Our warehouse customers want a driverless pallet truck for floor-to-floor runs, but they won't buy one that blocks an aisle when it gets confused. So it's a low-lift pallet truck that drives itself and keeps a tiller, and anyone on the floor can grab it and walk it away. Rated load is 1,500 kg with its centre 600 mm from the fork heel, top speed 1.5 m/s. Pallets are 1200 x 1000, entered from the 1200 side. They are open underneath, with 75 mm bearers in the middle and at both ends and 100 to 120 mm under the boards. Lift them at least 70 mm clear of the floor. Loads are up to 1.6 m high including the pallet, and the truck still has to know where it is.

Aisles and doors set the size: no wider than 950 mm, no taller than 2.1 m, and it must swing round within a 1.75 m radius. Keep it under 450 kg without load, for the mezzanines. Floors are dry and indoors, with 10 mm door sills and short 3 % ramps. It works an eight-hour shift and tops itself up at a 48 V, 40 A dock between jobs. People will lean on it, so anything they can grab must take a 300 N pull. It has to stop for people in its way, with stop buttons in reach from either side, and we'll certify to ISO 3691-4.

We expect about 200 a year. We have the usual fabrication and machine shop, with sheet, plate and tube work, welding and painting. We also have regular suppliers for castings, forgings, gears, springs, plastics, rubber, circuit boards, hydraulics and drives.

---

## What 1,500 kg does to a low truck

The drive wheel stands at one end and the load rollers under the fork tips, about 1.2 m apart. With the load 965 mm behind the steering axis, the rollers carry 14.7 kN x 965 / 1,188 = 12 kN with the forks up, or 6 kN per fork. The frame's own weight brings that to about 6.4 kN.

- **Driving.** Loaded, the truck weighs 1,900 kg. With 2 % rolling drag on a 3 % ramp it needs 1,900 x 9.81 x 0.05 = 930 N.
- **Lifting.** Load and fork frame together take about 16.4 kN.
- **Entry.** The forks must pass under 100 mm and then rise past 120 mm by at least 70 mm. I take 85 mm lowered and 205 mm raised.
- **Seeing.** A 1.6 m load rises to about 1.7 m, so the navigation lidar must look out between that and the 2.1 m door.

## Choosing the layout

| Question | Chosen | Also weighed | Why it loses |
|---|---|---|---|
| Drive | one driven wheel that also steers | two fixed wheels at different speeds | a tiller can't point them, and it takes two traction motors |
| Lift | one ram, with rods to the rollers | a ram in each fork | each needs 28 kN, a 47 mm plunger at 160 bar; its barrel, about 57 mm with 5 mm walls, is taller than the fork's 54 mm inside, and the two must rise in step |
| Hand steering | servo follows a torque sensor | clutch | a hand can't turn the servo back through 200:1, and a clutch must find straight-ahead again |
| Battery | in the wall of the fork frame | between drive and forks | adds about 100 mm and uses up most of the turning slack |
| Navigation lidar | on a mast | on the hood | the load hides everything behind |

The battery wall is a 107 mm deep box that the forks need anyway as their root. The price is that power leads cross the lift joint.

## One ram lifts both ends

The ram stands on the chassis and pushes the fork frame up. A rocker between the two frames turns as they part and pushes a rod down each fork, which swings a roller arm down. Rocker and arm are right-angled cranks of one ratio, 175:40 and 140:32, so the forks stay level. Two pairs of upper links keep the frames parallel.

- **Ram:** 16.4 kN on a 40 mm plunger is 130 bar. The pack gives 160 bar, or 20 kN.
- **Rods:** 6.4 kN x 140 / 32 = 28 kN each. The bought rod ends are rated 100 kN static, and the 40 x 20 mm bars buckle at about 80 kN.
- **Rocker:** with the links' share added to the rod's thrust, I estimate up to 33 kN on each pivot in the fork frame. On two bushes, 20 x 15 mm each, that is 55 MPa. The levers are 15.9 mm plate to hold those bushes.
- **Forks:** a 174 x 60 mm channel of 6.35 mm plate. Under the load, bending of about 1.9 kN m on 12 cm³ plus the rod's pull gives about 170 MPa, half of S355's yield. I estimate 190 MPa at the heel, still to be tested, so gussets carry the fork walls on to the battery floor. In weld class 71 that lasts 2,000,000 x (71 / 190)³ = 104,000 full lifts; if the buyer needs more, the heel must be thickened.

Each arm ends in a bogie with two 80 mm polyurethane rollers, which share the load over a sill.

## A drive unit that turns with the tiller

Motor, gearbox, wheel, column and tiller turn together on one crossed roller bearing. Four posts carry the column past the motor, and a second bearing under the hood steadies it. That bearing's housing can shift to find the column, and is tightened last.

At rest the tiller leans 21 degrees away from the mast, so that at full lock the grips pass it by 103 mm and a whole hand has room. Leaning 10 degrees, they would pass by about 50 mm, which is enough for fingers only. The head stands out over the hood, 13 mm short of the bumper's face.

| Axis | Needs | Has |
|---|---|---|
| Traction | 930 N x 0.105 m = 98 N m on the ramp | 4.8 x 22 x 0.92 = 97 N m rated, 280 peak |
| Steering | 6.5 kN x 0.7 x about 25 mm = 114 N m standing still | 1.27 x 40 x 5 x 0.8 = 203 N m |
| Lift | 16.4 kN | 20 kN |

At 3,000 rpm the 210 mm wheel gives 1.5 m/s. The servo steers 90 degrees each way; at 92 a lug meets a fixed post, so no hand can wind up the leads.

Two sprung casters steady the drive end. On their stops they just touch the floor, which leaves the weight on the drive wheel; once its tyre flattens or wears, they take about 1.2 kN. Each spring is preloaded to about 580 N and allows 17 mm of travel, enough for a sill.

## Plate for the frames, moulds only where they are simple

At 200 a year, laser-cut plate needs no tools and a design change costs a new cutting file. The hood is too large and faceted for a cheap mould, so it is vacuum formed.

| Pieces | Material | Process | What it asks of the shape |
|---|---|---|---|
| Chassis, fork frame, rocker, links, arms | S355 | laser, some bending, welding | flat parts; bearing seats cut after welding |
| Bogie, caster, servo and cage plates | S355, zinc plated | laser, drilled, reamed or milled | flat parts |
| Push rods, sleeves, posts, rocker tube, tiller arm | S355 | sawn | stock sections |
| Skirt, mast, screen back, fork noses | S235 | laser, bending, sawn tube | open folds, plain tube |
| Covers, screen box | DC01 | laser, bending | open folds |
| Electrical panels | DX51D | laser, bending | one foot each |
| Pins, axles, gears, column | 42CrMo4 | turned; gears hobbed | round forms |
| Yoke hub, column's bearing housing | S355 | turned | round forms |
| Caster guides, stems and springs | shaft steel, POM, spring steel | sawn; springs coiled | plain stock |
| Hood | ABS | vacuum formed, routed | one pull, rounded edges |
| Collar, mast cap | ABS | moulded | 2.5 mm walls, draft |
| Knuckle pads | NBR | cut from sheet | flat |
| I/O board | FR4 | etched, placed | fits the control panel |

Motors, gearbox, wheels, hydraulics, battery, tiller head, sensors and drives are bought.

## Leads across two moving joints

Six leads from the drive unit wind half a turn round the column between two strain reliefs, and so follow the steering both ways. Battery and fork sensor leads sag in a loop between fork frame and chassis. The fork tip leads run in pipes welded inside the forks, clear of floor and rollers. The hydraulic hose makes one quarter bend of 106 mm radius, about 104 with the forks down; its limit is 100.

## Stopping for people

Two scanners at the front corners look out through slots in the skirt. They, the bumper strip and three stop buttons feed a safety controller, which cuts the contactor, both drives' torque and the lowering valve. The brake then falls in with 16 x 22 = 352 N m, or 3.4 kN at the floor if the tyre grips. That stops 1,900 kg from 1.5 m/s in about 0.65 m, or 0.77 m down a 3 % ramp, plus reaction. The protective field is 1.2 m, which leaves 0.29 s to react; if scanner, controller and brake take longer, it must grow.

## Putting it together and getting back in

1. Weld and machine the frames, coat them, press in the bushes.
2. Build rollers, arms and rods into the fork frame, then pin it to the chassis with ram and rocker.
3. Fit the slewing bearing, wheel unit, motor, posts and column, then the steering servo and casters.
4. Fit the electrical panels and battery, then covers, hood, tiller and prewired mast.

Six screws free the hood. The battery lifts out by two handles once its cover, its plug and two screws are off.

## Check against the brief

| Target | Verdict |
|---|---|
| 1,500 kg at 600 mm | ram and rods suffice; fork heel to be tested, its number of lifts to be asked of the buyer |
| 1.5 m/s | met drive end first; on its own forks first 0.3 m/s, until scanners cover that way |
| Pallet entry, 70 mm clear | met: 85 mm lowered; 85 mm clear under 120 mm pallets |
| Width 950, height 2,100 mm | met: 854 and 1,900 mm |
| Turning radius 1.75 m | met: 1.58 m |
| 450 kg | estimated 400 kg; to be weighed |
| 10 mm sills | clearance met: 13 mm at the arm pivots with forks down. Climbing a square edge loaded: missed from standstill, as the two leading rollers need 2 x 3.2 kN x 0.88 = 5.6 kN and the drive peaks at 280 / 0.105 = 2.7 kN; to be tested rolling |
| 3 % ramps | met for short ramps; slightly over rated torque |
| Lidar view over the load | met: its window starts at 1.85 m |
| Eight-hour shift, 48 V dock | to be tested: 2 kWh gives about two hours of loaded driving, and the dock refills it in about one. That can take a third of the shift; the buyer must say if the jobs allow it |
| 300 N pull | to be tested; the mast's foot sees 360 N m on 12 cm³, 30 MPa; tiller, hood and aerials still need their sums |
| Stop buttons from either side | met: one on each shoulder, one on the screen box |
| Anyone can walk it away | under power: pulling the tiller stops it, and the key, which must stay in, switches to hand. Without power: missed, as brake and steering stay locked; a hand release for both must be added |
| Stopping for people, ISO 3691-4 | drive end first: to be tested; forks first: missed, as no scanner covers the path beyond the fork tips |

Weak spots:

- Forks first, only photocells look along the floor, and they aren't safety devices. On its own the truck therefore goes that way at no more than 0.3 m/s, and the safety controller stops it above that. The path must still be kept clear of people until safety scanners, wired to the safety controller, cover it past the tips with and without a pallet. A single one at the heel won't do, as the load rollers can hide a leg from it; number, places and fields have to be worked out.
- There are no entry rollers, so pallets with bottom boards across the forks' way are excluded.
- If the servo drives the unit into its steering stop with its full 400 N m, I estimate 140 MPa in the column's posts.

## Blind past the forks, stuck at a sill

The model that follows doesn't have the scanners for the forks' path yet, nor a hand release for brake and steering, and that holds up its release.

So does a question to the buyer: may each sill get a 100 mm long wedge on both sides? The rollers then need 12.8 kN x 0.1 + 0.4 kN of drag = 1.7 kN, which the drive has. A stronger motor would only spin the wheel.

design.py (build123d, millimetres) builds the pieces and their assembly, and ends with product, the parts list, where each made piece names the folder of its shop programs. Part 1 of 4:

FILE: design.py
"""Driverless low-lift pallet truck, 1500 kg: x across, y along the forks, origin on the floor under the steering axis."""
import functools
import math
import re

from build123d import *


SIDES = (-1, 1)  # left, right
T16, T12, T9, T6, T5, T3, T2 = 15.88, 12.7, 9.53, 6.35, 4.76, 2.66, 1.52  # stock plate and sheet
PITCH = {3: 0.5, 4: 0.7, 5: 0.8, 6: 1, 8: 1.25, 10: 1.5, 12: 1.75, 18: 1, 20: 1.5}
CLEAR = {3: 3.4, 4: 4.5, 5: 5.5, 6: 6.6, 8: 9, 10: 11, 12: 13}
MOULDED_WALL, DRAFT = 2.5, 0.6
BUTTON_HOLE, BUTTON_NOTCH, BUTTON_NOTCH_TO = 22.3, 3.2, 12.95  # IEC 60947-5-1 panel hole
CLINCH_HOLE = 5.4  # for M4 self-clinching nuts
BIG_GROMMET, SMALL_GROMMET, RELIEF_D = 30, 20, 40  # cable holes

# Hood: each facet of its right half by three corners
HOOD_T, HOOD_FOOT, HOOD_REAR, HOOD_HOLE = 3.2, 156, 52, 12
HOOD_R, HOOD_CORNER_R, HOOD_CREASE_R, BROW_R, BROW_BLEND = 26, 60, 14, 11, 6
HOOD_SIDE = ((372, 66, 148), (372, 66, 330), (356, -230, 148))
HOOD_SHOULDER = ((372, 66, 330), (252, 66, 706), (245, -104, 697))
HOOD_TOP = ((0, 66, 706), (200, 66, 706), (0, -104, 697))
HOOD_FRONT = ((0, -232, 148), (200, -232, 148), (0, -208, 520))
HOOD_SLOPE = ((0, -208, 520), (200, -208, 520), (0, -104, 697))
HOOD_SCOOP = ((224, -104, 697), (244, -210, 485), (344, -120, 405))
HOOD_LEDGE = ((244, -210, 485), (344, -120, 405), (358, -220, 335))
BROW_FRONT = ((0, -203, 590), (100, -203, 590), (0, -210, 470))
BROW_TOP = ((0, -203, 590), (100, -203, 590), (0, -150, 606))
BROW_END = ((168, -203, 590), (140, -210, 470), (186, -150, 606))
HOOD_MIDDLE = (0, -100, 400)
ARCH_HALF, ARCH_TOP_HALF, ARCH_Z, ARCH_R = 226, 192, 200, 16  # the raised middle of the lower edge
NECK_R = 62  # notch round the steering column
HOOD_SIDE_SCREW_Y = (-110, 25)
HOOD_TOP_SCREW_X, HOOD_TOP_SCREW_Y = 150, -6
SLEEVE_D, SLEEVE_L, SLEEVE_PROUD, HOOD_WASHER = 8, 10.5, 0.3, 1.5  # screws and wide washers tighten on steel sleeves, and leave the hood 2 mm each way

# Chassis
BASE_HALF, BASE_FRONT, REAR, BASE_Z, SKIRT_Z, SKIRT_R = 395, -268, 220, 132, 35, 40
BASE_TOP = BASE_Z + T12
WELL_D, BAY_HALF, BAY_Y = 290, 300, 70  # openings for the drive unit and the rocker
DECK_Z, DECK_FRONT, DECK_HOLE = 281, -214, 156
DECK_TOP = DECK_Z + T12
APRON_HALF, APRON_Y = 290, -202
ROOF_Z, ROOF_HALF, TONGUE_HALF, TONGUE_Y = 679, 242, 175, -62
ROOF_TOP = ROOF_Z + T12
KNEE_Z, SHOULDER_TOP_HALF, COVER_R = 330, 255, 5
SHOULDER_FRONT = HOOD_REAR + 2
SHOULDER_Y = (SHOULDER_FRONT + REAR) / 2
SHOULDER_SCREW_X, SHOULDER_SCREW_DY = 205, 45
STOP_Z, SIDE_LAMP_Z, SIDE_LAMP_SCREW = 590, 200, 36
BULKHEAD_Y = REAR - T9
RAM_SLOT, TOWER_X, TOWER_Y = 39, 90, 112
LOOP_X, LOOP_Z, LOOP_W, LOOP_H, LOOP_SAG = 180, 505, 66, 170, 24  # where leads cross the lift joint, their window in the bulkhead and their slack
LOOP_LEADS = {"plus": (6, 7, 8), "minus": (-6, 7, 8), "left tip": (9, -7, 4), "right tip": (0, -7, 4), "pallet": (-9, -7, 4)}  # in their strain reliefs: x, z, diameter
BUMPER_Z, BUMPER_W, BUMPER_H = 48, 32, 28
SCANNER_X, SCANNER_Y, SCANNER_SCREW = 350, -223, 18
SCAN_Z, SCAN_H, SCAN_X, SCAN_Y = 84, 26, 80, 190  # the scanners' slots run along front and flanks, so that both fields meet behind the bumper's face
SHELF_Z, SHELF_X, SHELF_Y, STAY_X, STAY_Y, STAY_W = 56, 376, -200, 280, -175, 60  # they carry the bumper under the slots
CONTACT_Z, CONTACT_W, CONTACT_H, CONTACT_PITCH = 116, 160, 72, 24
CONTACT_SCREWS = [(s * 73, -10) for s in SIDES]
LEAD_X, LEAD_Y = 205, -180  # cable holes in base plate and deck

# Sprung casters
CASTER_X, CASTER_Y, CASTER_H, CASTER_D, CASTER_W, CASTER_TRAIL, CASTER_BOLTS = 308, -60, 105, 70, 40, 25, 64
GUIDE_DY = 72
SPRING_D, SPRING_WIRE, SPRING_FREE, SPRING_COILS = 44, 6, 196, 12
CARRIER_TOP = CASTER_H + T9
SPRING_L = DECK_Z - CARRIER_TOP
GUIDE_L = DECK_TOP - CARRIER_TOP  # on their stops the casters just touch the floor, so the drive wheel keeps its grip
STEM_D, STEM_L = 30, 130

# Fork frame
LOWERED, STROKE, LIFT = 85, 120, 65  # fork height when down, whole lift, lift as drawn
FORK_TOP = LOWERED + LIFT
HEEL = 365
FORK_X, FORK_W, FORK_H, FORK_L, FORK_R = 253, 174, 60, 1150, 10
TIP_L, TIP_HALF, TIP_H, TIP_INSET = 130, 32, 40, 6
WINDOW_Y, WINDOW_L, WINDOW_W = 1222, 232, 116
WALL_HALF, WALL_KNEE, WALL_TOP, WALL_TOP_HALF = 355, 405, 668, 240
BOX_FRONT = REAR + 38  # with the forks down, 25 are left for a finger
WALL_Y = HEEL - T9
FLOOR_Z, RIB_TOP = 220, 540
FLOOR_TOP = FLOOR_Z + T9
BOX_Y = (BOX_FRONT + HEEL) / 2
BOX_SCREW_Z = (275, 365)
GUSSET_GAP = (FORK_W - T6 - T9) / 2  # a gusset carries each of a fork's webs on to the battery floor
BATTERY_W, BATTERY_T, BATTERY_H, BATTERY_EAR_Y, HANDLE_X = 400, 84, 400, 22, 130
ISOLATOR_X, CHARGE_PORT_X, BATTERY_BOSS = -30, 30, 44  # the battery's main switch and hand charging socket stand in holes of the cover
PLUG_WELL, PLUG_Z, BATTERY_KEY_Z = 50, 615, 600  # a pin in the wall runs in the battery's plug well, so that it goes in one way round only
PALLET_EYE = (0, 120)  # looks at the pallet's middle stringer
HEIGHT_EYES = [(120, 610), (305, 420)]  # forks down: looks over the battery box; forks up: through a hole in it
SIGHT_D, SIGHT_LEAD = 24, 3  # that hole comes into sight so far before the ram's end
TIP_LEADS = [(s * (FORK_X + 60), FORK_TOP - 22) for s in SIDES]  # cable holes in the back wall
DUCT_D, DUCT_WALL, DUCT_L, DUCT_AT, DUCT_DROP = 17.2, 2.3, 930, 60, 17  # pipe EN 10255 DN 10, through which an M8 plug passes; from the heel, under the fork's top
DUCT_X = FORK_X + FORK_W / 2 - T6 - DUCT_D / 2
CHEEK_LEAD, FLOOR_LEAD, RIB_LEAD = (335, 195), (312, 298), (298, 290)  # in cheeks and gussets (y, z), floor (x, y) and ribs (y, z)

# Lift linkage: rocker and roller arms are right-angled cranks of one ratio, so the forks stay level
PIN_D, PIN_FIT, BUSH_D, PLAY = 20, 19.96, 23, 0.8
PIN_LAND_D, PIN_LAND_L = 20.03, 6  # knurled and pressed into the plate under its head, so that each pin turns only in its bush
PIN_HEAD_D, PIN_HEAD_H, PIN_END, GROOVE_D, GROOVE_W, GROOVE_AT = 26, 3, 4.5, 19, 1.3, 0.3  # groove to DIN 471
PIN_SPARE = 1.2  # more shank on a pin that spans a bent or welded width, so that its circlip still seats
ANCHOR_Y, ANCHOR_Z, LEVER, CRANK, LINK_Z = 110, 153, 175, 40, 440
ROCKER_Y = ANCHOR_Y + LEVER
TORQUE_TUBE_D, TORQUE_TUBE_WALL, TORQUE_TUBE_AT = 42, 5, 57
ARM, ARM_CRANK, ARM_Y, ARM_LOW = 140, 32, 1100, 29
ARM_SADDLE, ARM_LOBE = 12, 16  # what arm plates and fork walls reach under that pin: lowered, they clear a 10 mm sill
ARM_Z = ARM_LOW + LIFT
ROLLER_D, ROLLER_W, BOGIE_HALF, BOGIE_H, AXLE_D = 80, 64, 52, 38, 19.99
ARM_ANGLE = math.asin((ARM_Z - ROLLER_D / 2) / ARM)
BOGIE_Y = ARM_Y + ARM * math.cos(ARM_ANGLE)
EYE_Y, EYE_Z = ARM_Y + ARM_CRANK * math.sin(ARM_ANGLE), ARM_Z + ARM_CRANK * math.cos(ARM_ANGLE)
CRANK_Z = ANCHOR_Z - CRANK
ROD_L, ROD_ANGLE = math.hypot(EYE_Y - ROCKER_Y, EYE_Z - CRANK_Z), math.atan2(EYE_Z - CRANK_Z, EYE_Y - ROCKER_Y)
ROD_W, ROD_H, ROD_RISE = 40, 20, 6  # the bar runs above the pins' line to clear the arm's tube
SOCKET_AT, SOCKET_D, SOCKET_L = 50, 40, 60
EYE_D, EYE_L, ARM_TUBE_D, ARM_TUBE_L, BOSS_D, BOSS_L = 32, 88, 30, 160, 40, 25
LEVER_GAP, ARM_GAP, BOGIE_GAP = BOSS_L / 2 + PLAY, EYE_L / 2 + PLAY, ROLLER_W / 2 + 2  # half the room between two plates
LEVER_T, ROCKER_BUSH_L = T16, 15  # the rocker's bushes take the push rods' thrust; the ram's brackets and pads share its pins, and so its plate
CHEEK_GAP, LINK_GAP = LEVER_GAP + LEVER_T + PLAY, T12 / 2 + PLAY
TORQUE_TUBE_L = 2 * (FORK_X + LEVER_GAP + LEVER_T + 6)
RAM_Y, RAM_L, RAM_BARREL, RAM_PLUNGER, RAM_PORT = 165, 405, 290, 293, 169
RAM_TOP = ANCHOR_Z + RAM_L
RAM_DOWN, RAM_UP = (round(math.hypot(RAM_L + rise, LEVER - math.sqrt(LEVER ** 2 - rise ** 2)) - RAM_L, 1) for rise in (-LIFT, STROKE - LIFT))  # the ends of its stroke
PACK_X, PACK_Y, PACK_Z, PACK_EAR = -170, 158, 489, 55
PACK_FRONT, PACK_PORT_X, VALVE_X, PORT_BOSS = -45, -24, 20, 36
STUB_D, STUB_L, HOSE_NUT, FERRULE_D, FERRULE, ELBOW_R = 14, 10, 17, 18.5, 30, 10  # fittings to ISO 8434-1, 8L, M14 x 1.5
HOSE_D, HOSE_STRAIGHT = 13.4, 20  # EN 853 1SN DN6, 225 bar, least radius 100; between its straight ends it makes a quarter bend of radius 106

# Drive and steering unit
WHEEL_D, WHEEL_W, WHEEL_PCD, WHEEL_SEAT = 210, 70, 76, -10
AXLE_Z = WHEEL_D / 2
SPUR_X, SPUR_RATIO, BEVEL_RATIO = 70, 4, 5.5
SLEW_BORE, SLEW_D, SLEW_H, SLEW_TRACK, SLEW_INNER_PCD, SLEW_OUTER_PCD, SLEW_BOLTS = 90, 210, 25, 147.5, 112, 187, 12
SLEW_SEAT, SLEW_SEAT_D = 1.5, SLEW_D + 0.1  # milled into the deck after welding
SLEW_TOP = DECK_Z + SLEW_SEAT
SLEW_Z = SLEW_TOP - SLEW_H
MODULE, RING_TEETH, PINION_TEETH, BACKLASH, REDUCER_RATIO = 2.5, 100, 20, 0.12, 40
RING_HUB_D, RING_HUB_H, RING_FACE, RING_BORE, RING_SPIGOT, RING_SINK = 136, 14.5, 20, 70, 5, 9
RING_H, RING_RELIEF = RING_HUB_H + RING_FACE, RING_BORE + 2  # the bore is relieved under the motor's pilot
RING_TOP = SLEW_TOP + RING_H
MOTOR_PCD, MOTOR_L, BRAKE_L, ENCODER_L = 146, 160, 57, 24
POST_PCD, POST_AF, POST_L, POST_THREAD, CAGE_D, CAGE_LEAD = 188, 22, 273, 12, 220, 74
POST_PILOT, CAGE_PILOT, PILOT_L, PILOT_SINK, PILOT_PLAY = 16, 32, 3, 3.5, 0.04  # spigots centre posts, cage plate, torque sensor and column on the ring gear
CAGE_Z = RING_TOP + POST_L
STEER_RANGE, STEER_LOCK, LUG_R, LUG_W = 90, 92, 140, 24  # past the servo's range a lug on the cage plate meets a post, so that no hand can wind up the leads
LOCK_W, LOCK_T, LOCK_L, LOCK_SCREW, BRACE_Z = 40, 20, 110, 10, 580
LOCK_X, LOCK_Y = 142, LUG_R * math.sin(math.radians(STEER_LOCK - 90)) + LUG_W / 2 * math.cos(math.radians(STEER_LOCK - 90)) + LOCK_T / 2
WIND_Z = 644
WOUND_LEADS = {"tiller": (60, 0, 5), "encoder": (68, 0, 6), "motor": (78, 0, 10), "brake": (87, 0, 5), "switch": (68, 11, 3), "torque": (78, 11, 4)}  # round the column: radius, tier, diameter
STEER_Y = -MODULE * (RING_TEETH + PINION_TEETH) / 2
PINION_Z, PINION_FACE, PINION_H, PINION_HUB, PINION_BORE, PINION_KEY = 296, 22, 34, 40, 20, 6  # key to DIN 6885
RISER_X, RISER_W, RISER_H, RISER_L, RISER_Y, RISER_HOLES = 68, 20, 30, 64, -162, 40
SERVO_Z = DECK_TOP + RISER_H + T9
REDUCER_PCD, REDUCER_L, SERVO_PCD, SERVO_L = 100, 90, 70, 110
CAGE_TOP, SENSOR_H = CAGE_Z + T9, 22  # a torque sensor under the column lets the servo follow the hand on the tiller
COLUMN_Z = CAGE_TOP + SENSOR_H
COLUMN_D, COLUMN_WAIST, COLUMN_BORE, COLUMN_FLANGE, COLUMN_FLANGE_H, COLUMN_PCD = 30, 36, 16, 76, 10, 58
COLUMN_SEAT, COLUMN_FIT = 30.007, 29.98  # k5 in bearing 6006, and sliding in the yoke's hub until that is clamped
COLUMN_KEY, COLUMN_KEY_L, COLUMN_KEY_DEEP = 8, 25, 4  # key to DIN 6885
PINION_KEYWAY, COLUMN_KEYWAY = PINION_KEY + 0.05, COLUMN_KEY + 0.05  # D10 in the hubs
STEADY_D, STEADY_H, STEADY_SPIGOT, STEADY_PCD, STEADY_SEAT, STEADY_SEAT_H = 116, 6, 80, 98, 54.995, 13  # K7 seat of bearing 6006, 1 deeper than the bearing
STEADY_HOLE, STEADY_WASHER, STEADY_FLOAT, STEADY_SINK = 9, 3, 2, 1  # the housing finds the column's axis on a face that is milled after welding, and is tightened last
STEADY_FACE_D, STEADY_FACE = STEADY_D + 3 * STEADY_FLOAT, ROOF_TOP - STEADY_SINK
STEADY_Z = STEADY_FACE + STEADY_H - STEADY_SEAT_H
DRIVER_HOLE = 14  # through the roof, over each screw of motor and cage

# Tiller: its own z runs up the arm from the hinge
HUB_Z, HUB_D, HUB_H = 703, 84, 32
HUB_TOP = HUB_Z + HUB_H
HUB_BOSS = HUB_Z - STEADY_Z - STEADY_SEAT_H  # it stands on the bearing's inner ring
PINCH_X, PINCH_Y, PINCH_TAP, PINCH_SINK_D, HUB_SLIT, PINCH_GROOVE = 18, 18, 26, 14, 2, 7  # a screw across the slit clamps the hub, and lies in a groove of the column
COLLAR_Z, COLLAR_D, COLLAR_R, COLLAR_SCREW_Z = 707, 148, 34, 719
HINGE_Y, HINGE_Z, HINGE_R, LEAN, TILLER_SWING = -5, 771, 34, 21, 64
TUBE_W, TUBE_H, TUBE_WALL, TUBE_R, TUBE_FROM, TUBE_TO = 60, 50, 3, 6, 40, 267
EAR_GAP = TUBE_W / 2 - PLAY - T12
KNUCKLE_R, PAD_T, PAD_SQUEEZE = TUBE_FROM - 1, 11, 1  # ears and rubber pads are round under the arm's end, so that no gap closes on a finger
STOP_PIN, STOP_PIN_SEAT, STOP_PIN_L, STOP_PIN_R, STOP_PIN_AT = 10, 9.97, 70, 25, 85  # runs in slots of the ears, and meets the pads first
SWITCH_R, SWITCH_AT, SWITCH_L, SWITCH_HOLE = 24, -40, 16, 9  # sees the cheek's steel in the driving zone only: upright and down it looks into a hole
STRUT_FOOT, STRUT_TOP, STRUT_PIN = (-18, -13), (6, 147), 8  # gas spring inside the arm
HEAD_SCREW_Z = (238, 255)
HEAD_ROWS = [(224, 35, -30, 31), (262, 42, -52, 33), (304, 52, -82, 27), (372, 58, -104, 3), (442, 60, -120, -24)]  # z, half width, front, back
BELLY_Y, BELLY_Z, BELLY_R, BELLY_W = -72, 454, 52, 96
GRIP_D, GRIP_PATH = 30, [(50, -68, 420), (140, -66, 416), (216, -66, 375), (140, -52, 300), (30, -30, 270)]  # at rest and full lock, a whole hand has 100 to the mast

# Mast
MAST_Y, MAST_D, MAST_WALL, MAST_TOP = 165, 76, 3, 1765
MAST_Z = ROOF_TOP + T9
MAST_BOLTS = [(s * 58, t * 30 - 6) for s in SIDES for t in SIDES]
SCREEN_W, SCREEN_H, SCREEN_DEEP, SCREEN_Y, SCREEN_Z, SCREEN_R = 344, 210, 64, 18, 1515, 1.6
SCREEN_BACK = SCREEN_Y + SCREEN_DEEP
DISPLAY_X, DISPLAY_W, DISPLAY_H = -22, 264, 178
DISPLAY_SCREWS = [(s * 124, t * 81) for s in SIDES for t in SIDES]
BUTTON_X, BUTTON_PITCH, AERIAL_X, AERIAL_BACK = 140, 56, 150, 36
SERVICE_BACK, SERVICE_Z = 21, 1500  # capped socket in the box's left side
BOX_SIDE_SCREW, BOX_SIDE_BACK, MAST_LEAD_Z, CONDUIT_D, BRACKET_GAP = 70, 45, 1470, 24, 22
DOME_BACK, DOME_SCREWS = 32, [(s * 22, 14) for s in SIDES]
CAP_OUTLINE = [(-140, 65), (-140, -60), (-55, -180), (55, -180), (140, -60), (140, 65)]
CAP_H, CAP_TAPER, CAP_STAND = 56, 0.8, 40
CAP_SCREWS = [(s * 85, 30) for s in SIDES] + [(s * 40, -110) for s in SIDES]
CAP_Z = MAST_TOP + T5
LAMPS = [(-128, 0, -90), (128, 0, 90), (0, -166, 0)]  # x, y from the mast, heading
LAMP_DROP, LAMP_TILT, LAMP_SCREW, LAMP_BACK, LAMP_FRONT = 27, 55, 14, -10, 8  # the lines fall 0.9 m outside the bumper
LIDAR_PCD, LIDAR_STAND = 110, 30

# Electrics
PANEL_X, PANEL_Y, PANEL_W, PANEL_H, PANEL_FOOT, PANEL_SCREW = LOCK_X + LOCK_W / 2, -32, 236, 296, 28, 90
PANEL_FACE = PANEL_X + T3
TAB_X, TAB_Y, TAB_H = 198, 95, 60  # the power panel's tab grips the leads from the fork frame
MODULES = {  # side, y, z, length, width, height
    "Traction drive": (1, -65, 375, 140, 100, 55), "Steering drive": (1, -72, 468, 110, 60, 36), "Fuse holder": (1, -74, 545, 124, 54, 30),
    "Contactor": (1, 42, 549, 50, 46, 46), "Charge relay": (1, 42, 456, 50, 46, 30), "Sensor hub": (1, 52, 375, 34, 76, 20),
    "Controller": (-1, -68, 375, 130, 100, 48), "Converter": (-1, -76, 465, 100, 55, 32), "Safety relay": (-1, 38, 500, 66, 96, 46), "Sounder": (-1, 48, 375, 46, 46, 26)}
SOCKET_H, SOCKET_SIZES = 8, {"power": (18, 24), "M12": (15, 20), "M8": (10, 16)}  # across the plug's nut, pitch
SOCKETS = {  # each unit's rows from the top, each row from the front
    "Traction drive": [("power", "motor minus plus"), ("M12", "bus next brake encoder tiller"), ("M8", "torque_off speed")],
    "Steering drive": [("power", "servo supply"), ("M12", "torque_off angle bus torque")],
    "Fuse holder": [("power", "converter pump switched main"), ("power", "steering return charge minus plus")],
    "Contactor": [("power", "branches coil"), ("power", "in out")],
    "Charge relay": [("power", "fuse contacts"), ("M8", "coil")],
    "Sensor hub": [("M8", "pallet right_tip"), ("M8", "down left_tip"), ("M8", "up"), ("M12", "trunk")],
    "Controller": [("M12", "supply screen obstacle navigation"), ("M8", "charge left_aerial right_aerial"), ("M12", "drives board safety")],
    "Converter": [("M12", "in controller board safety"), ("M8", "lamps enable")],
    "Safety relay": [("M8", "mast contactor right_stop left_stop"), ("M8", "valve_in tiller angle valve_out"),
                     ("M8", "supply steering_off speed traction_off"), ("M8", "network bumper right_scanner left_scanner")],
    "Sounder": [("M8", "in")]}
BOARD_Y, BOARD_Z, BOARD_L, BOARD_W, BOARD_T, BOARD_STAND = -70, 543, 120, 76, 1.6, 10
BOARD_PLUGS = {"supply": (-44, 29), "bus": (18, 30), "sensors": (33, 30), "sounder": (-42, -29), "pump": (-20, -29), "valve": (16, -29), "lamps": (38, -29)}
BOARD_HOLES = [(s * 55, t * 33) for s in SIDES for t in SIDES]

X, Y, Z = Vector(1, 0, 0), Vector(0, 1, 0), Vector(0, 0, 1)
CUT = Mode.SUBTRACT
ON_FLOOR = (Align.CENTER, Align.CENTER, Align.MIN)


# ---------------------------------------------------------------- features

def aim(point, way, x_dir=None):
    """A place whose z points along way."""
    return Location(Plane(point, x_dir=x_dir, z_dir=way))


def sideways(x, y, z):
    """A place for a plate that stands along the truck: its x is y, its y is up."""
    return aim((x, y, z), X, Y)


def facing(x, y, z):
    """A place for a plate that faces the front: its y is up."""
    return aim((x, y, z), -Y, X)


def ring_of(pcd, count, start=0):
    return [(pcd / 2 * math.cos(a), pcd / 2 * math.sin(a)) for a in (math.radians(start + 360 * k / count) for k in range(count))]


def turned(point, degrees):
    a = math.radians(degrees)
    return point[0] * math.cos(a) - point[1] * math.sin(a), point[0] * math.sin(a) + point[1] * math.cos(a)


def both_sides(half):
    """The outline whose right half is given from bottom to top."""
    return [*half, *((-x, y) for x, y in reversed(half))]


def outline(points, mode=Mode.ADD):
    area = sum(a[0] * b[1] - a[1] * b[0] for a, b in zip(points, [*points[1:], points[0]]))
    Polygon(*(points if area > 0 else points[::-1]), align=None, mode=mode)


def lobes(*circles):
    """The outline drawn taut round circles (x, y, radius), listed anticlockwise."""
    points = []
    for (x, y, r), (u, v, s) in zip(circles, [*circles[1:], circles[0]]):
        a = math.atan2(v - y, u - x) - math.acos((r - s) / math.hypot(u - x, v - y))
        points += [(x + r * math.cos(a), y + r * math.sin(a))] + [(u + s * math.cos(a), v + s * math.sin(a))] * bool(s)
    outline(points)
    for x, y, r in circles:
        if r:
            with Locations((x, y)):
                Circle(r)


def holes(d, *spots):
    with Locations(*(spots or [(0, 0)])):
        Circle(d / 2, mode=CUT)


def window(w, h, r, *spots):
    with Locations(*spots):
        RectangleRounded(w, h, r, mode=CUT)


def rod(d, z0, z1, mode=Mode.ADD, at=((0, 0),)):
    with Locations(*((x, y, z0) for x, y in at)):
        Cylinder(d / 2, z1 - z0, align=ON_FLOOR, mode=mode)


def block(x0, x1, y0, y1, z0, z1, mode=Mode.ADD):
    with Locations((x0, y0, z0)):
        Box(x1 - x0, y1 - y0, z1 - z0, align=Align.MIN, mode=mode)


def blind_tap(d, depth, *places):
    """Tapped holes that go down from each place, drilled three pitches deeper."""
    core, drilled = round(d - PITCH[d] + 0.01, 1), depth + 3 * PITCH[d]
    with Locations(*places):
        rod(d, -depth, 0, CUT)
        rod(core, -drilled, 0, CUT)
        with Locations((0, 0, -drilled - 0.3 * core)):
            Cone(0, core / 2, 0.3 * core, align=ON_FLOOR, mode=CUT)


def half_section(points):
    """The sketch of (radius, z) points that a turned piece is revolved from."""
    with BuildSketch(Plane.XZ) as section:
        outline(points)
    return section.sketch


def folded(path, t, r, plane=Plane.XY):
    """The section of a sheet whose outer face follows path, which turns left at every bend; r is the inner radius."""
    points = [Vector(*p) for p in path]
    normals = [Z.cross(b - a).normalized() for a, b in zip(points, points[1:])]
    inner = [p + (m + n) * (t / (1 + m.dot(n))) for p, m, n in zip(points, [normals[0], *normals], [*normals, normals[-1]])]
    with BuildSketch(plane) as section:
        outline([(p.X, p.Y) for p in points + inner[::-1]])
        for corners, radius in ((points, r + t), (inner, r)):
            fillet([v for v in section.vertices() if any((Vector(v) - p).length < 1e-4 for p in corners[1:-1])], radius)
    return section.sketch


def gear_outline(teeth):
    """Involute teeth of 20 degrees, the first on +x."""
    pitch, pressure = MODULE * teeth / 2, math.radians(20)
    base, root, tip = pitch * math.cos(pressure), pitch - 1.25 * MODULE, pitch + MODULE
    start = max(base, root)

    def point(r, k, flank):
        a = math.acos(min(base / r, 1))
        turn = 2 * math.pi * k / teeth + flank * ((math.pi * MODULE / 2 - BACKLASH) / (2 * pitch) + math.tan(pressure) - pressure - math.tan(a) + a)
        return r * math.cos(turn), r * math.sin(turn)

    with BuildLine() as tooth:
        for flank in SIDES:
            ThreePointArc(*(point(r, 0, flank) for r in (start, (start + tip) / 2, tip)))
            if start > root:
                Line(point(root, 0, flank), point(start, 0, flank))
        Line(point(tip, 0, -1), point(tip, 0, 1))
        Line(point(root, 0, 1), point(root, 1, -1))
    return Face(Wire([edge.rotate(Axis.Z, 360 * k / teeth) for k in range(teeth) for edge in tooth.edges()]))


# ---------------------------------------------------------------- hood and covers

def facet(corners, inset=0, side=1):
    """The plane of one of the hood's facets, looking outward."""
    a, b, c = (Vector(side * x, y, z) for x, y, z in corners)
    normal = (b - a).cross(c - a).normalized()
    normal *= math.copysign(1, normal.dot(a - Vector(HOOD_MIDDLE)))
    return Plane(a - normal * inset, z_dir=normal)


def on_facet(plane, point, way):
    """The place where a line from point along way meets a facet."""
    return aim(Vector(point) + way * ((plane.origin - Vector(point)).dot(plane.z_dir) / way.dot(plane.z_dir)), plane.z_dir)


def between(part, *planes):
    return [e for e in part.edges() if all(abs((e @ t - p.origin).dot(p.z_dir)) < 1e-3 for p in planes for t in (0, 0.5, 1))]


def creases(part):
    normals = {}
    for face in part.faces():
        for edge in face.edges():
            normals.setdefault(edge, []).append(face.normal_at(edge @ 0.5))
    return [edge for edge, pair in normals.items() if pair[0].dot(pair[-1]) < 0.999]


HOOD_SIDE_SCREWS = [on_facet(facet(HOOD_SIDE, 0, s), (0, y, DECK_Z + T12 / 2), X) for s in SIDES for y in HOOD_SIDE_SCREW_Y]
HOOD_TOP_SCREWS = [on_facet(facet(HOOD_TOP), (s * HOOD_TOP_SCREW_X, HOOD_TOP_SCREW_Y, 0), Z) for s in SIDES]
DECK_HALF, DECK_FRONT_HALF = (on_facet(facet(HOOD_SIDE, HOOD_T), (0, y, DECK_Z), X).position.X for y in (HOOD_REAR, DECK_FRONT))
SHOULDER_PATH = [(DECK_HALF + T3, BASE_TOP + 1), (DECK_HALF + T3, KNEE_Z), (SHOULDER_TOP_HALF, ROOF_TOP + T3), (TONGUE_HALF, ROOF_TOP + T3)]
SHOULDER_FACET = [(SHOULDER_PATH[1][0], 0, KNEE_Z), (SHOULDER_PATH[1][0], 100, KNEE_Z), (SHOULDER_TOP_HALF, 0, ROOF_TOP + T3)]
SHOULDER_STOP = on_facet(facet(SHOULDER_FACET), (0, 0, STOP_Z), X)
SHOULDER_LAMP = sideways(DECK_HALF + T3, 0, SIDE_LAMP_Z)
SHOULDER_SCREWS = [place for t in SIDES for place in (Pos(SHOULDER_SCREW_X, t * SHOULDER_SCREW_DY, ROOF_TOP + T3), sideways(DECK_HALF + T3, t * SHOULDER_SCREW_DY, DECK_Z + T12 / 2))]
BOX_SCREWS = [aim((s * (WALL_HALF + T3), y, z), X * s) for s in SIDES for y in (BOX_FRONT + T9 / 2, HEEL - T9 / 2) for z in BOX_SCREW_Z]
BUMPER_SCREWS = [facing(x, BASE_FRONT, BUMPER_Z) for x in (-250, 0, 250)] + [aim((s * BASE_HALF, y, BUMPER_Z), X * s) for s in SIDES for y in (-130, 170)]


@functools.cache
def hood_form(inset):
    """The hood as a solid, run on past its trimmed edges; inset by the wall it is the forming tool."""
    low, back = HOOD_FOOT - 40, HOOD_REAR + 20
    with BuildPart() as form:
        block(-450, 450, back - 400, back, low, low + 700)
        split(bisect_by=facet(HOOD_FRONT, inset), keep=Keep.BOTTOM)
        for side in (1, -1):
            split(bisect_by=facet(HOOD_SIDE, inset, side), keep=Keep.BOTTOM)
            fillet(between(form, facet(HOOD_SIDE, inset, side), facet(HOOD_FRONT, inset)), HOOD_CORNER_R - inset)
            split(bisect_by=facet(HOOD_SHOULDER, inset, side), keep=Keep.BOTTOM)
            with BuildPart(mode=CUT):  # the scooped corner
                Box(1200, 1200, 1600)
                for corners in (HOOD_SCOOP, HOOD_LEDGE):
                    split(bisect_by=facet(corners, inset, side), keep=Keep.TOP)
        for corners in (HOOD_TOP, HOOD_SLOPE):
            split(bisect_by=facet(corners, inset), keep=Keep.BOTTOM)
        fillet([e for s in (1, -1) for e in between(form, facet(HOOD_SCOOP, inset, s), facet(HOOD_LEDGE, inset, s))], HOOD_CREASE_R + inset)
        fillet([e for e in creases(form.part) if e.center().Y < back - 1 and e.center().Z > low + 1], HOOD_R - inset)
        with BuildPart() as brow:
            block(-250, 250, -240, -120, 420, 660)
            for corners, side in ((BROW_FRONT, 1), (BROW_TOP, 1), (BROW_END, 1), (BROW_END, -1)):
                split(bisect_by=facet(corners, inset, side), keep=Keep.BOTTOM)
            fillet([e for e in brow.edges() if e.center().Y < -121 and e.center().Z > 421], BROW_R - inset)
        fillet([e for e in creases(form.part) if e.center().Y < -120 and e.center().Z > 420], BROW_BLEND + inset)
    return form.part


def make_hood():
    with BuildPart() as hood:
        add(hood_form(0))
        block(-450, 450, -400, HOOD_REAR, HOOD_FOOT, 800, Mode.INTERSECT)
        add(hood_form(HOOD_T), mode=CUT)
        with BuildSketch(Plane.XZ) as arch:
            outline(both_sides([(ARCH_HALF, HOOD_FOOT), (ARCH_TOP_HALF, ARCH_Z)]))
            fillet(arch.vertices().group_by(Axis.Y)[-1], ARCH_R)
        extrude(amount=300, mode=CUT)
        with BuildSketch(Plane.XY.offset(ROOF_Z)):
            SlotCenterPoint((0, NECK_R), (0, 0), 2 * NECK_R)
        extrude(amount=50, mode=CUT)
        with Locations(*HOOD_SIDE_SCREWS, *HOOD_TOP_SCREWS):
            rod(HOOD_HOLE, -8, 1, CUT)
    return hood.part


def make_shoulder_cover():
    with BuildPart() as cover:
        extrude(folded(SHOULDER_PATH, T3, COVER_R, Plane.XZ), (REAR - SHOULDER_FRONT) / 2, both=True)
        with Locations(*SHOULDER_SCREWS):
            rod(CLEAR[6], -5, 1, CUT)
        with Locations(SHOULDER_STOP):
            rod(BUTTON_HOLE, -5, 1, CUT)
        with Locations(SHOULDER_LAMP):
            rod(10, -5, 1, CUT)
            rod(CLINCH_HOLE, -5, 1, CUT, [(s * SIDE_LAMP_SCREW, 0) for s in SIDES])
    return cover.part


def make_battery_cover():
    path = both_sides([(WALL_HALF + T3, FORK_TOP - FORK_H + 5), (WALL_HALF + T3, WALL_KNEE + 2), (WALL_TOP_HALF + 3, WALL_TOP + T3)])
    with BuildPart() as cover:
        extrude(folded(path, T3, COVER_R, Plane.XZ), (HEEL - BOX_FRONT) / 2, both=True)
        with Locations(*(Pos(0, -BOX_Y, 0) * place for place in BOX_SCREWS)):
            rod(CLEAR[5], -5, 1, CUT)
        rod(BATTERY_BOSS + 4, WALL_TOP, WALL_TOP + T3, CUT, [(ISOLATOR_X, 0), (CHARGE_PORT_X, 0)])
    return cover.part


# ---------------------------------------------------------------- chassis

CASTERS = [(s * CASTER_X, CASTER_Y) for s in SIDES]
GUIDES = [(x, y + t * GUIDE_DY) for x, y in CASTERS for t in SIDES]
CASTER_HOLES = [(s * CASTER_BOLTS / 2, t * CASTER_BOLTS / 2) for s in SIDES for t in SIDES]
SCANNER_SCREWS = [(s * SCANNER_X + t * SCANNER_SCREW, SCANNER_Y) for s in SIDES for t in SIDES]
PANEL_SCREWS = [(s * (PANEL_X - PANEL_FOOT + 10), PANEL_Y + t * PANEL_SCREW) for s in SIDES for t in SIDES]
LEAD_HOLES = [(s * LEAD_X, LEAD_Y) for s in SIDES]
LOCK_SCREWS = [(s * LOCK_X + t * LOCK_SCREW, LOCK_Y) for s in SIDES for t in SIDES]
ROOF_PLUGS = ring_of(MOTOR_PCD, 4, 45)[:2] + ring_of(POST_PCD, 4, 45)[:2]


def make_base_plate():
    with BuildPart() as plate:
        with BuildSketch() as plan:
            outline(both_sides([(BASE_HALF, BASE_FRONT), (BASE_HALF, REAR), (BAY_HALF, REAR), (BAY_HALF, BAY_Y)]))
            fillet(plan.vertices().group_by(Axis.Y)[0], SKIRT_R + T5)
            holes(WELL_D)
            holes(SPRING_D + 6, *CASTERS)
            holes(BUSH_D, *GUIDES)
            holes(CLEAR[5], *SCANNER_SCREWS)
            holes(BIG_GROMMET, *LEAD_HOLES)
        extrude(amount=T12)
    return plate.part


def make_skirt():
    path = [(-BASE_HALF, REAR), (-BASE_HALF, BASE_FRONT), (BASE_HALF, BASE_FRONT), (BASE_HALF, REAR)]
    with BuildPart() as skirt:
        extrude(folded(path, T5, SKIRT_R, Plane.XY.offset(SKIRT_Z)), BASE_Z - SKIRT_Z)
        for x in (-BASE_HALF - 1, SCAN_X):
            block(x, x + BASE_HALF + 1 - SCAN_X, BASE_FRONT - 1, SCAN_Y, SCAN_Z - SCAN_H / 2, SCAN_Z + SCAN_H / 2, CUT)
        with Locations(*BUMPER_SCREWS):
            rod(5, -6, 1, CUT)
        with Locations(facing(0, BASE_FRONT, CONTACT_Z)):
            rod(5, -6, 1, CUT, CONTACT_SCREWS)
            rod(24, -6, 1, CUT, [(0, -14)])
        with Locations(facing(-LEAD_X, BASE_FRONT, BUMPER_Z)):
            rod(10, -6, 1, CUT)  # the bumper's lead
    return skirt.part


def make_skirt_shelf():
    half, front, pad = BASE_HALF - T5, BASE_FRONT + T5, STAY_X - 10
    with BuildPart() as shelf:
        with BuildSketch() as plan:
            outline(both_sides([(half, front), (half, REAR), (SHELF_X, REAR), (SHELF_X, STAY_Y + 8), (pad, STAY_Y + 8), (pad, SHELF_Y)]))
            fillet(plan.vertices().group_by(Axis.Y)[0], SKIRT_R)
        extrude(amount=T5)
    return shelf.part


def make_shelf_stay():  # behind a scanner, outside its field
    with BuildPart() as stay:
        block(-STAY_W / 2, STAY_W / 2, 0, BASE_Z - SHELF_Z - T5, 0, T5)
    return stay.part


def make_apron():
    with BuildPart() as apron:
        block(-APRON_HALF, APRON_HALF, 0, DECK_Z - BASE_TOP, 0, T6)
    return apron.part


def make_lower_web():  # about the rocker's anchor pin
    front, foot, top = APRON_Y - ANCHOR_Y, BASE_TOP - ANCHOR_Z, DECK_Z - ANCHOR_Z
    with BuildPart() as web:
        with BuildSketch():
            outline([(front, foot), (0, foot), (0, top), (front, top)])
            lobes((0, 0, 32), (80, top, 0), (-32, top, 0))
            holes(BOSS_D + 0.2)
            window(110, 60, 20, (-170, 60))
        extrude(amount=T12)
    return web.part


def make_deck():
    with BuildPart() as deck:
        with BuildSketch() as plan:
            outline(both_sides([(DECK_FRONT_HALF, DECK_FRONT), (DECK_HALF, HOOD_REAR), (DECK_HALF, REAR), (RAM_SLOT, REAR), (RAM_SLOT, RAM_Y + 36), (28, RAM_Y + 30), (28, RAM_Y - 35)]))
            fillet(plan.vertices().group_by(Axis.Y)[0], HOOD_CORNER_R)
            holes(DECK_HOLE)
            holes(8, *ring_of(SLEW_OUTER_PCD, SLEW_BOLTS), *((s * RISER_X, RISER_Y + t * RISER_HOLES / 2) for s in SIDES for t in SIDES))
            holes(BUSH_D, *GUIDES)
            holes(CLEAR[10], *CASTERS)
            holes(6, *PANEL_SCREWS)
            holes(BIG_GROMMET, *LEAD_HOLES)
        extrude(amount=T12)
        rod(SLEW_SEAT_D, 0, SLEW_SEAT, CUT)
        blind_tap(6, 16, *(Pos(0, 0, -DECK_Z) * place * Pos(0, 0, -HOOD_T) for place in HOOD_SIDE_SCREWS))
        blind_tap(6, 16, *(aim((s * DECK_HALF, SHOULDER_Y + t * SHOULDER_SCREW_DY, T12 / 2), X * s) for s in SIDES for t in SIDES))
    return deck.part


def make_ram_hanger():
    with BuildPart() as hanger:
        with BuildSketch():
            lobes((0, 0, 28), (28, DECK_Z - ANCHOR_Z, 0), (-28, DECK_Z - ANCHOR_Z, 0))
            holes(PIN_D)
        extrude(amount=T12)
    return hanger.part


def make_ram_pad():
    with BuildPart() as pad:
        with BuildSketch():
            Circle(20)
            holes(PIN_D)
        extrude(amount=LEVER_T)
    return pad.part


def make_bulkhead():  # one each side of the ram
    with BuildPart() as bulkhead:
        with BuildSketch():
            outline([(RAM_SLOT, DECK_TOP), (DECK_HALF - 1, DECK_TOP), (DECK_HALF - 1, KNEE_Z), (SHOULDER_TOP_HALF, ROOF_Z), (RAM_SLOT, ROOF_Z)])
            window(40, 140, 8, (FORK_X, LINK_Z - 4))
            window(LOOP_W, LOOP_H, 12, (LOOP_X, LOOP_Z + STROKE / 2 - LIFT))
            holes(8, *((-PACK_X + s * PACK_EAR, PACK_Z + s * 80) for s in SIDES))
            holes(18, *HEIGHT_EYES)
        extrude(amount=T9)
    return bulkhead.part


def make_tower_rib():
    with BuildPart() as rib:
        with BuildSketch():
            Rectangle(BULKHEAD_Y - TOWER_Y, ROOF_Z - DECK_TOP, align=Align.MIN)
            holes(44, (RAM_Y - TOWER_Y, RAM_TOP - DECK_TOP))  # for the ram's pin
            window(70, 100, 12, (0, 0))  # for the hose
            window(60, 48, 10, (RAM_Y - TOWER_Y, ROOF_Z - DECK_TOP))  # for the mast's leads
        extrude(amount=T9)
    return rib.part


def make_upper_web():  # about the upper link's pin
    foot, back = DECK_TOP - LINK_Z, BULKHEAD_Y - ANCHOR_Y
    with BuildPart() as web:
        with BuildSketch():
            lobes((0, 0, 26), (-55, foot, 0), (back, foot, 0), (back, foot + 62, 0))
            holes(BUSH_D)
        extrude(amount=T12)
    return web.part


def make_roof_plate():
    with BuildPart() as roof:
        with BuildSketch() as plan:
            outline(both_sides([(70, TONGUE_Y), (TONGUE_HALF, -25), (TONGUE_HALF, HOOD_REAR - 12), (ROOF_HALF - 12, HOOD_REAR - 12), (ROOF_HALF, SHOULDER_FRONT), (ROOF_HALF, REAR)]))
            fillet(plan.vertices().filter_by_position(Axis.Y, TONGUE_Y, 0), 20)
            holes(STEADY_SPIGOT + 2 * STEADY_FLOAT)
            holes(DRIVER_HOLE, *ROOF_PLUGS)
            for x, y in ring_of(MOTOR_PCD, 4, 45)[2:]:
                SlotCenterPoint((1.5 * x, 1.5 * y), (x, y), DRIVER_HOLE, mode=CUT)
            holes(6, *ring_of(STEADY_PCD, 4, 45), *((s * SHOULDER_SCREW_X, SHOULDER_Y + t * SHOULDER_SCREW_DY) for s in SIDES for t in SIDES))
            holes(10, *((x, MAST_Y + y) for x, y in MAST_BOLTS))
            holes(64, (0, MAST_Y))
            holes(CLEAR[8], *LOCK_SCREWS)
        extrude(amount=T12)
        rod(STEADY_FACE_D, T12 - STEADY_SINK, T12, CUT)
        with Locations(*(Pos(0, 0, -ROOF_Z) * place for place in HOOD_TOP_SCREWS)):
            rod(6, -40, 0, CUT)
    return roof.part


def sleeve(d, length):
    """A tube that takes bushes, about its middle."""
    with BuildPart() as tube:
        Cylinder(d / 2, length)
        Hole(BUSH_D / 2)
    return tube.part


def make_anchor_boss():
    return sleeve(BOSS_D, BOSS_L)


def make_caster_carrier():
    with BuildPart() as carrier:
        with BuildSketch():
            RectangleRounded(92, 2 * GUIDE_DY + 36, 20)
            holes(8, *CASTER_HOLES)
            holes(CLEAR[10], *((0, t * GUIDE_DY) for t in SIDES))
        extrude(amount=T9)
    return carrier.part


def make_caster_guide():
    with BuildPart() as guide:
        rod(PIN_D, 0, GUIDE_L)
        blind_tap(10, 25, Pos(0, 0, GUIDE_L), Rot(180, 0, 0))
    return guide.part


def make_spring_stem():
    with BuildPart() as stem:
        rod(STEM_D, -STEM_L, 0)
        blind_tap(10, 25, Pos(0, 0, 0))
    return stem.part


def make_caster_spring():
    return washer(SPRING_D - 2 * SPRING_WIRE, SPRING_D, SPRING_L)


def module_place(name):
    side, y, z = MODULES[name][:3]
    return aim((side * PANEL_FACE, y, z), X * side, Y * side)


def sockets(name):
    """A unit's sockets by name: x and y on its face, and the size."""
    found, top = {}, sum(SOCKET_SIZES[kind][1] for kind, _ in SOCKETS[name]) / 2
    for kind, row in SOCKETS[name]:
        (d, pitch), ports = SOCKET_SIZES[kind], row.split()
        found |= {port: (MODULES[name][0] * pitch * (k - (len(ports) - 1) / 2), top - pitch / 2, d) for k, port in enumerate(ports)}
        top -= pitch
    return found


def module_screws(side):
    return [module_place(name) * Pos(t * (size[3] / 2 + 6), 0, 3) for name, size in MODULES.items() if size[0] == side for t in SIDES]


BOARD_PLACE = aim((-PANEL_X - BOARD_STAND, BOARD_Y, BOARD_Z), -X, -Y)
PANEL_PLACES = {s: Pos(s * PANEL_FACE, PANEL_Y, DECK_TOP) * Rot(0, 0, 90 - 90 * s) for s in SIDES}
BRACES = {s: aim((s * PANEL_FACE, LOCK_Y, BRACE_Z), X * s) for s in SIDES}
RELIEFS = [aim((0, CAGE_LEAD, CAGE_TOP), Z, Y), aim((PANEL_FACE, -CAGE_LEAD, WIND_Z), X, -Y)]  # they grip both ends of the wound leads
LOOP_RELIEFS = [facing(LOOP_X, BOX_FRONT, LOOP_Z), facing(TAB_X, TAB_Y - T3, LOOP_Z)]  # and these, of the leads across the lift joint


def panel(side, standoffs=(), relief=None):
    """An angle that stands on the deck, is braced by a lock post and carries the electrics on its outer face."""
    local = PANEL_PLACES[side].inverse()
    with BuildPart() as angle:
        extrude(folded([(-PANEL_FOOT - T3, 0), (0, 0), (0, PANEL_H)], T3, 3, Plane.XZ), PANEL_W / 2, both=True)
        rod(CLEAR[6], 0, T3, CUT, [(10 - PANEL_FOOT - T3, t * PANEL_SCREW) for t in SIDES])
        with Locations(*(local * place for place in module_screws(side))):
            rod(CLINCH_HOLE, -8, 0, CUT)
        with Locations(local * BRACES[side]):
            rod(CLEAR[6], -T3, 0, CUT)
        if relief:
            with Locations(local * relief):
                rod(RELIEF_D + 20, -T3, 0)
                block(-RELIEF_D / 2 - 10, RELIEF_D / 2 + 10, 0, 60, -T3, 0)
                rod(RELIEF_D, -T3, 0, CUT)
            tab = [(TAB_X + TAB_H / 2 - PANEL_FACE, TAB_Y - PANEL_Y), (-T3, TAB_Y - PANEL_Y), (-T3, PANEL_W / 2 - 1)]
            extrude(folded(tab, T3, 3, Plane.XY.offset(LOOP_Z - DECK_TOP)), TAB_H / 2, both=True)
            with Locations(local * LOOP_RELIEFS[1]):
                rod(RELIEF_D, -T3, 0, CUT)
        for place in standoffs:
            with Locations(local * place):
                rod(4.2, -BOARD_STAND - 1, 0, CUT)
    return angle.part


def make_power_panel():
    return panel(1, relief=RELIEFS[1])


def make_control_panel():
    return panel(-1, [BOARD_PLACE * Pos(x, y) for x, y in BOARD_HOLES])


def make_io_board():
    with BuildPart() as board:
        with BuildSketch():
            Rectangle(BOARD_L, BOARD_W)
            holes(3.2, *BOARD_HOLES)
        extrude(amount=BOARD_T)
    return board.part


# ---------------------------------------------------------------- fork frame

def make_fork():  # from the heel, its top at z = 0
    half, straight, pivot = FORK_W / 2, FORK_L - TIP_L, (ARM_Y - HEEL, ARM_Z - FORK_TOP)
    flat = half - FORK_R - T6
    with BuildPart() as fork:
        extrude(folded(both_sides([(half, -90), (half, 0)]), T6, FORK_R, Plane.XZ), -straight)
        with BuildSketch(Plane.YZ):  # the walls deepen round the arm's pin
            outline([(0, -FORK_H), (straight - 130, -FORK_H), (straight, -T6 - TIP_H), (straight, 0), (0, 0)])
            lobes((pivot[0] - 90, 1 - FORK_H, 0), (*pivot, ARM_LOBE), (pivot[0] + 90, 1 - FORK_H, 0), (pivot[0], -20, 0))
            holes(PIN_D, pivot)
        extrude(amount=half, both=True, mode=Mode.INTERSECT)
        with BuildSketch() as tip:
            outline(both_sides([(flat, straight), (flat, straight + 44), (TIP_HALF, FORK_L)]))
            fillet(tip.vertices().group_by(Axis.Y)[-1], 16)
        extrude(amount=-T6)
        with BuildSketch():
            with Locations((0, WINDOW_Y - HEEL)):
                RectangleRounded(WINDOW_W, WINDOW_L, 12)
        extrude(amount=-T6, mode=CUT)
    return fork.part


def make_fork_nose():  # the band under a fork's tip, which carries on both its walls
    with BuildPart() as nose:
        extrude(folded(both_sides([(FORK_W / 2, TIP_INSET + 2 - TIP_L), (TIP_HALF - 2, 0)]), T5, 5), TIP_H / 2, both=True)
        with Locations(facing(0, 0, 0)):
            rod(18, -1, 6, CUT)
    return nose.part


def make_fork_duct():  # stitch welded inside a fork's outer wall, it keeps the tip's lead off the floor and the rollers
    with BuildPart() as duct:
        rod(DUCT_D, 0, DUCT_L)
        Hole(DUCT_D / 2 - DUCT_WALL)
    return duct.part


def wall_outline(foot):
    return both_sides([(WALL_HALF, foot), (WALL_HALF, WALL_KNEE), (WALL_TOP_HALF, WALL_TOP)])


WALL_TAPS = [aim((s * WALL_HALF, z, T9 / 2), X * s) for s in SIDES for z in BOX_SCREW_Z]


def make_back_wall():
    foot = FORK_TOP - FORK_H
    with BuildPart() as wall:
        with BuildSketch() as face:
            outline(wall_outline(foot))
            fillet(face.vertices().group_by(Axis.Y)[-1], 10)
            window(50, 100, 16, *((s * FORK_X, foot) for s in SIDES))  # for the push rods
            holes(SMALL_GROMMET, *TIP_LEADS)
            holes(18, PALLET_EYE)
        extrude(amount=T9)
        blind_tap(5, 12, *WALL_TAPS)
    return wall.part


def make_front_wall():
    with BuildPart() as wall:
        with BuildSketch() as face:
            outline(wall_outline(FLOOR_TOP))
            fillet(face.vertices().group_by(Axis.Y)[-1], 10)
            window(40, 96, 8, *((s * FORK_X, LINK_Z + 2) for s in SIDES))
            holes(RELIEF_D, (LOOP_X, LOOP_Z))
            holes(8, (LOOP_X, BATTERY_KEY_Z))
            holes(SIGHT_D, (HEIGHT_EYES[1][0], HEIGHT_EYES[1][1] - STROKE + LIFT + SIGHT_LEAD - SIGHT_D / 2))
        extrude(amount=T9)
        blind_tap(5, 12, *WALL_TAPS)
    return wall.part


def make_battery_floor():
    with BuildPart() as floor:
        with BuildSketch():
            Rectangle(2 * WALL_HALF - 2, WALL_Y - BOX_FRONT, align=(Align.CENTER, Align.MIN))
            holes(SMALL_GROMMET, (FLOOR_LEAD[0], FLOOR_LEAD[1] - BOX_FRONT))
        extrude(amount=T9)
    return floor.part

def make_battery_rib():  # about the upper link's pin
    front, back = BOX_FRONT + T9 - ROCKER_Y, WALL_Y - ROCKER_Y
    with BuildPart() as rib:
        with BuildSketch():
            outline([(front, FLOOR_TOP - LINK_Z), (back, FLOOR_TOP - LINK_Z), (back, RIB_TOP - LINK_Z), (front, RIB_TOP - LINK_Z)])
            Circle(24)
            holes(BUSH_D)
            holes(BIG_GROMMET, (RIB_LEAD[0] - ROCKER_Y, RIB_LEAD[1] - LINK_Z))
        extrude(amount=T12)
        blind_tap(6, 16, aim((BOX_Y + BATTERY_EAR_Y - ROCKER_Y, RIB_TOP - LINK_Z, T12 / 2), Y))
    return rib.part


def make_rocker_cheek():
    top, back = FLOOR_Z - ANCHOR_Z, WALL_Y - ROCKER_Y
    with BuildPart() as cheek:
        with BuildSketch():
            lobes((0, 0, 22), (back, -22, 0), (back, top, 0), (-26, top, 0))
            holes(PIN_D)
            holes(SMALL_GROMMET, (CHEEK_LEAD[0] - ROCKER_Y, CHEEK_LEAD[1] - ANCHOR_Z))
        extrude(amount=T12)
    return cheek.part


def make_heel_gusset():  # its front edge leaves a way for the rocker's tube and pins
    foot = FORK_TOP - FORK_H
    with BuildPart() as gusset:
        with BuildSketch():
            outline([(WALL_Y, foot), (WALL_Y, FLOOR_Z), (BOX_FRONT + 1, FLOOR_Z), (BOX_FRONT + 1, FLOOR_Z - 24), (ROCKER_Y + 7, ANCHOR_Z + 19), (WALL_Y - 18, foot)])
            holes(SMALL_GROMMET, CHEEK_LEAD)
        extrude(amount=T9)
    return gusset.part


def make_ram_bracket():  # about the ram's upper pin
    back, foot = BOX_FRONT - RAM_Y, FLOOR_TOP + 10 - RAM_TOP
    with BuildPart() as bracket:
        with BuildSketch():
            lobes((0, 0, 23), (back, -23, 0), (back, 52, 0), (0, 20, 23))
            outline([(30, -23), (back - 20, foot), (back, foot), (back, -23)])
            holes(PIN_D)
        extrude(amount=LEVER_T)
    return bracket.part


# ---------------------------------------------------------------- lift linkage

def make_rocker_lever():  # about its pin in the fork frame
    with BuildPart() as lever:
        with BuildSketch():
            lobes((-LEVER, 0, 22), (0, -CRANK, 22), (0, 0, 26), (-TORQUE_TUBE_AT, 0, 34))
            holes(PIN_D, (-LEVER, 0), (0, -CRANK))
            holes(BUSH_D)
            holes(TORQUE_TUBE_D + 0.2, (-TORQUE_TUBE_AT, 0))
        extrude(amount=LEVER_T)
    return lever.part


def make_rocker_tube():
    with BuildPart() as tube:
        Cylinder(TORQUE_TUBE_D / 2, TORQUE_TUBE_L)
        Hole(TORQUE_TUBE_D / 2 - TORQUE_TUBE_WALL)
    return tube.part


def make_upper_link():
    with BuildPart() as link:
        with BuildSketch():
            SlotCenterPoint((LEVER / 2, 0), (0, 0), 42)
            holes(PIN_D, (0, 0), (LEVER, 0))
        extrude(amount=T9)
    return link.part


ROD_BEVEL = math.asin(ROD_RISE / (EYE_D / 2))  # the bar's end lies tangent on the eye
BAR_L = ROD_L - SOCKET_AT - SOCKET_L - EYE_D / 2 * math.cos(ROD_BEVEL)


def make_push_rod():
    lean = ROD_H / 2 * math.tan(ROD_BEVEL)
    with BuildPart() as bar:
        with BuildSketch():
            outline([(0, -ROD_H / 2), (BAR_L - lean, -ROD_H / 2), (BAR_L + lean, ROD_H / 2), (0, ROD_H / 2)])
        extrude(amount=ROD_W / 2, both=True)
    return bar.part


def make_rod_eye():
    return sleeve(EYE_D, EYE_L)


def make_rod_socket():
    with BuildPart() as socket:
        rod(SOCKET_D, -SOCKET_L, 0)
        blind_tap(20, 36, Pos(0, 0, 0))
    return socket.part


def make_arm_plate():
    with BuildPart() as arm:
        with BuildSketch():
            lobes((-22, -ARM_SADDLE, 0), (ARM, 0, 20), (0, ARM_CRANK, 16), (-22, 6, 0))
            holes(ARM_TUBE_D + 0.2)
            holes(PIN_D, (ARM, 0), (0, ARM_CRANK))
        extrude(amount=T9)
    return arm.part


def make_arm_tube():
    return sleeve(ARM_TUBE_D, ARM_TUBE_L)


def make_bogie_plate():
    with BuildPart() as plate:
        with BuildSketch():
            SlotCenterToCenter(2 * BOGIE_HALF, BOGIE_H)
            holes(BUSH_D)
            holes(PIN_D, *((t * BOGIE_HALF, 0) for t in SIDES))
        extrude(amount=T9)
        with Locations(*(aim((t * BOGIE_HALF, 0, T9 / 2), Y) for t in SIDES)):
            Hole(2)  # for the spring pins
    return plate.part


def make_roller_axle():
    with BuildPart() as axle:
        Cylinder(AXLE_D / 2, 2 * (BOGIE_GAP + T9))
        chamfer(axle.edges().filter_by(GeomType.CIRCLE), 0.8)
        with Locations(*(aim((0, 0, t * (BOGIE_GAP + T9 / 2)), Y) for t in SIDES)):
            Hole(2)
    return axle.part


SPANS = {"Link pin": 2 * (LINK_GAP + T9), "Lever pin": 2 * (LEVER_GAP + LEVER_T), "Cheek pin": 2 * (CHEEK_GAP + T12),
         "Arm pin": 2 * (ARM_GAP + T9), "Fork pin": FORK_W, "Tiller pin": TUBE_W + 2 * T6}
GRIPS = {name: span + (0 if name == "Link pin" else PIN_SPARE) for name, span in SPANS.items()}


def pin_profile(grip):
    r, head, end = PIN_FIT / 2, PIN_HEAD_D / 2, grip + PIN_END
    return [(head - 0.8, -PIN_HEAD_H), (head, 0.8 - PIN_HEAD_H), (head, 0), (PIN_LAND_D / 2, 0), (PIN_LAND_D / 2, PIN_LAND_L - 1), (r, PIN_LAND_L), (r, end - 1), (r - 1, end)]


def pin(grip):
    """A headed pin with a circlip groove; the head bears at z = 0."""
    with BuildPart() as headed:
        revolve(half_section([(0, -PIN_HEAD_H), *pin_profile(grip), (0, grip + PIN_END)]), Axis.Z)
        with BuildSketch(Plane.XZ):
            with Locations((GROOVE_D / 2, grip + GROOVE_AT)):
                Rectangle(2, GROOVE_W, align=Align.MIN)
        revolve(axis=Axis.Z, mode=CUT)
    return headed.part


def make_link_pin():
    return pin(GRIPS["Link pin"])


def make_lever_pin():
    return pin(GRIPS["Lever pin"])


def make_cheek_pin():
    return pin(GRIPS["Cheek pin"])


def make_arm_pin():
    return pin(GRIPS["Arm pin"])


def make_fork_pin():
    return pin(GRIPS["Fork pin"])


def make_tiller_pin():
    return pin(GRIPS["Tiller pin"])


# ---------------------------------------------------------------- steering

POSTS = ring_of(POST_PCD, 4, 45)
RING_PROFILE = [(SLEW_BORE / 2 - 0.8, -RING_SPIGOT), (SLEW_BORE / 2 - 0.02, 0.8 - RING_SPIGOT), (SLEW_BORE / 2 - 0.02, 0), (RING_HUB_D / 2, 0), (RING_HUB_D / 2, RING_HUB_H)]
COLUMN_L, COLUMN_SHOULDER, COLUMN_KEY_Z = HUB_TOP - 1 - COLUMN_Z, STEADY_Z - COLUMN_Z, HUB_Z + HUB_H / 2 - 1 - COLUMN_Z
COLUMN_GROOVE_D, COLUMN_GROOVE_Z = 2 * PINCH_Y - CLEAR[8], COLLAR_SCREW_Z - COLUMN_Z - PINCH_GROOVE / 2
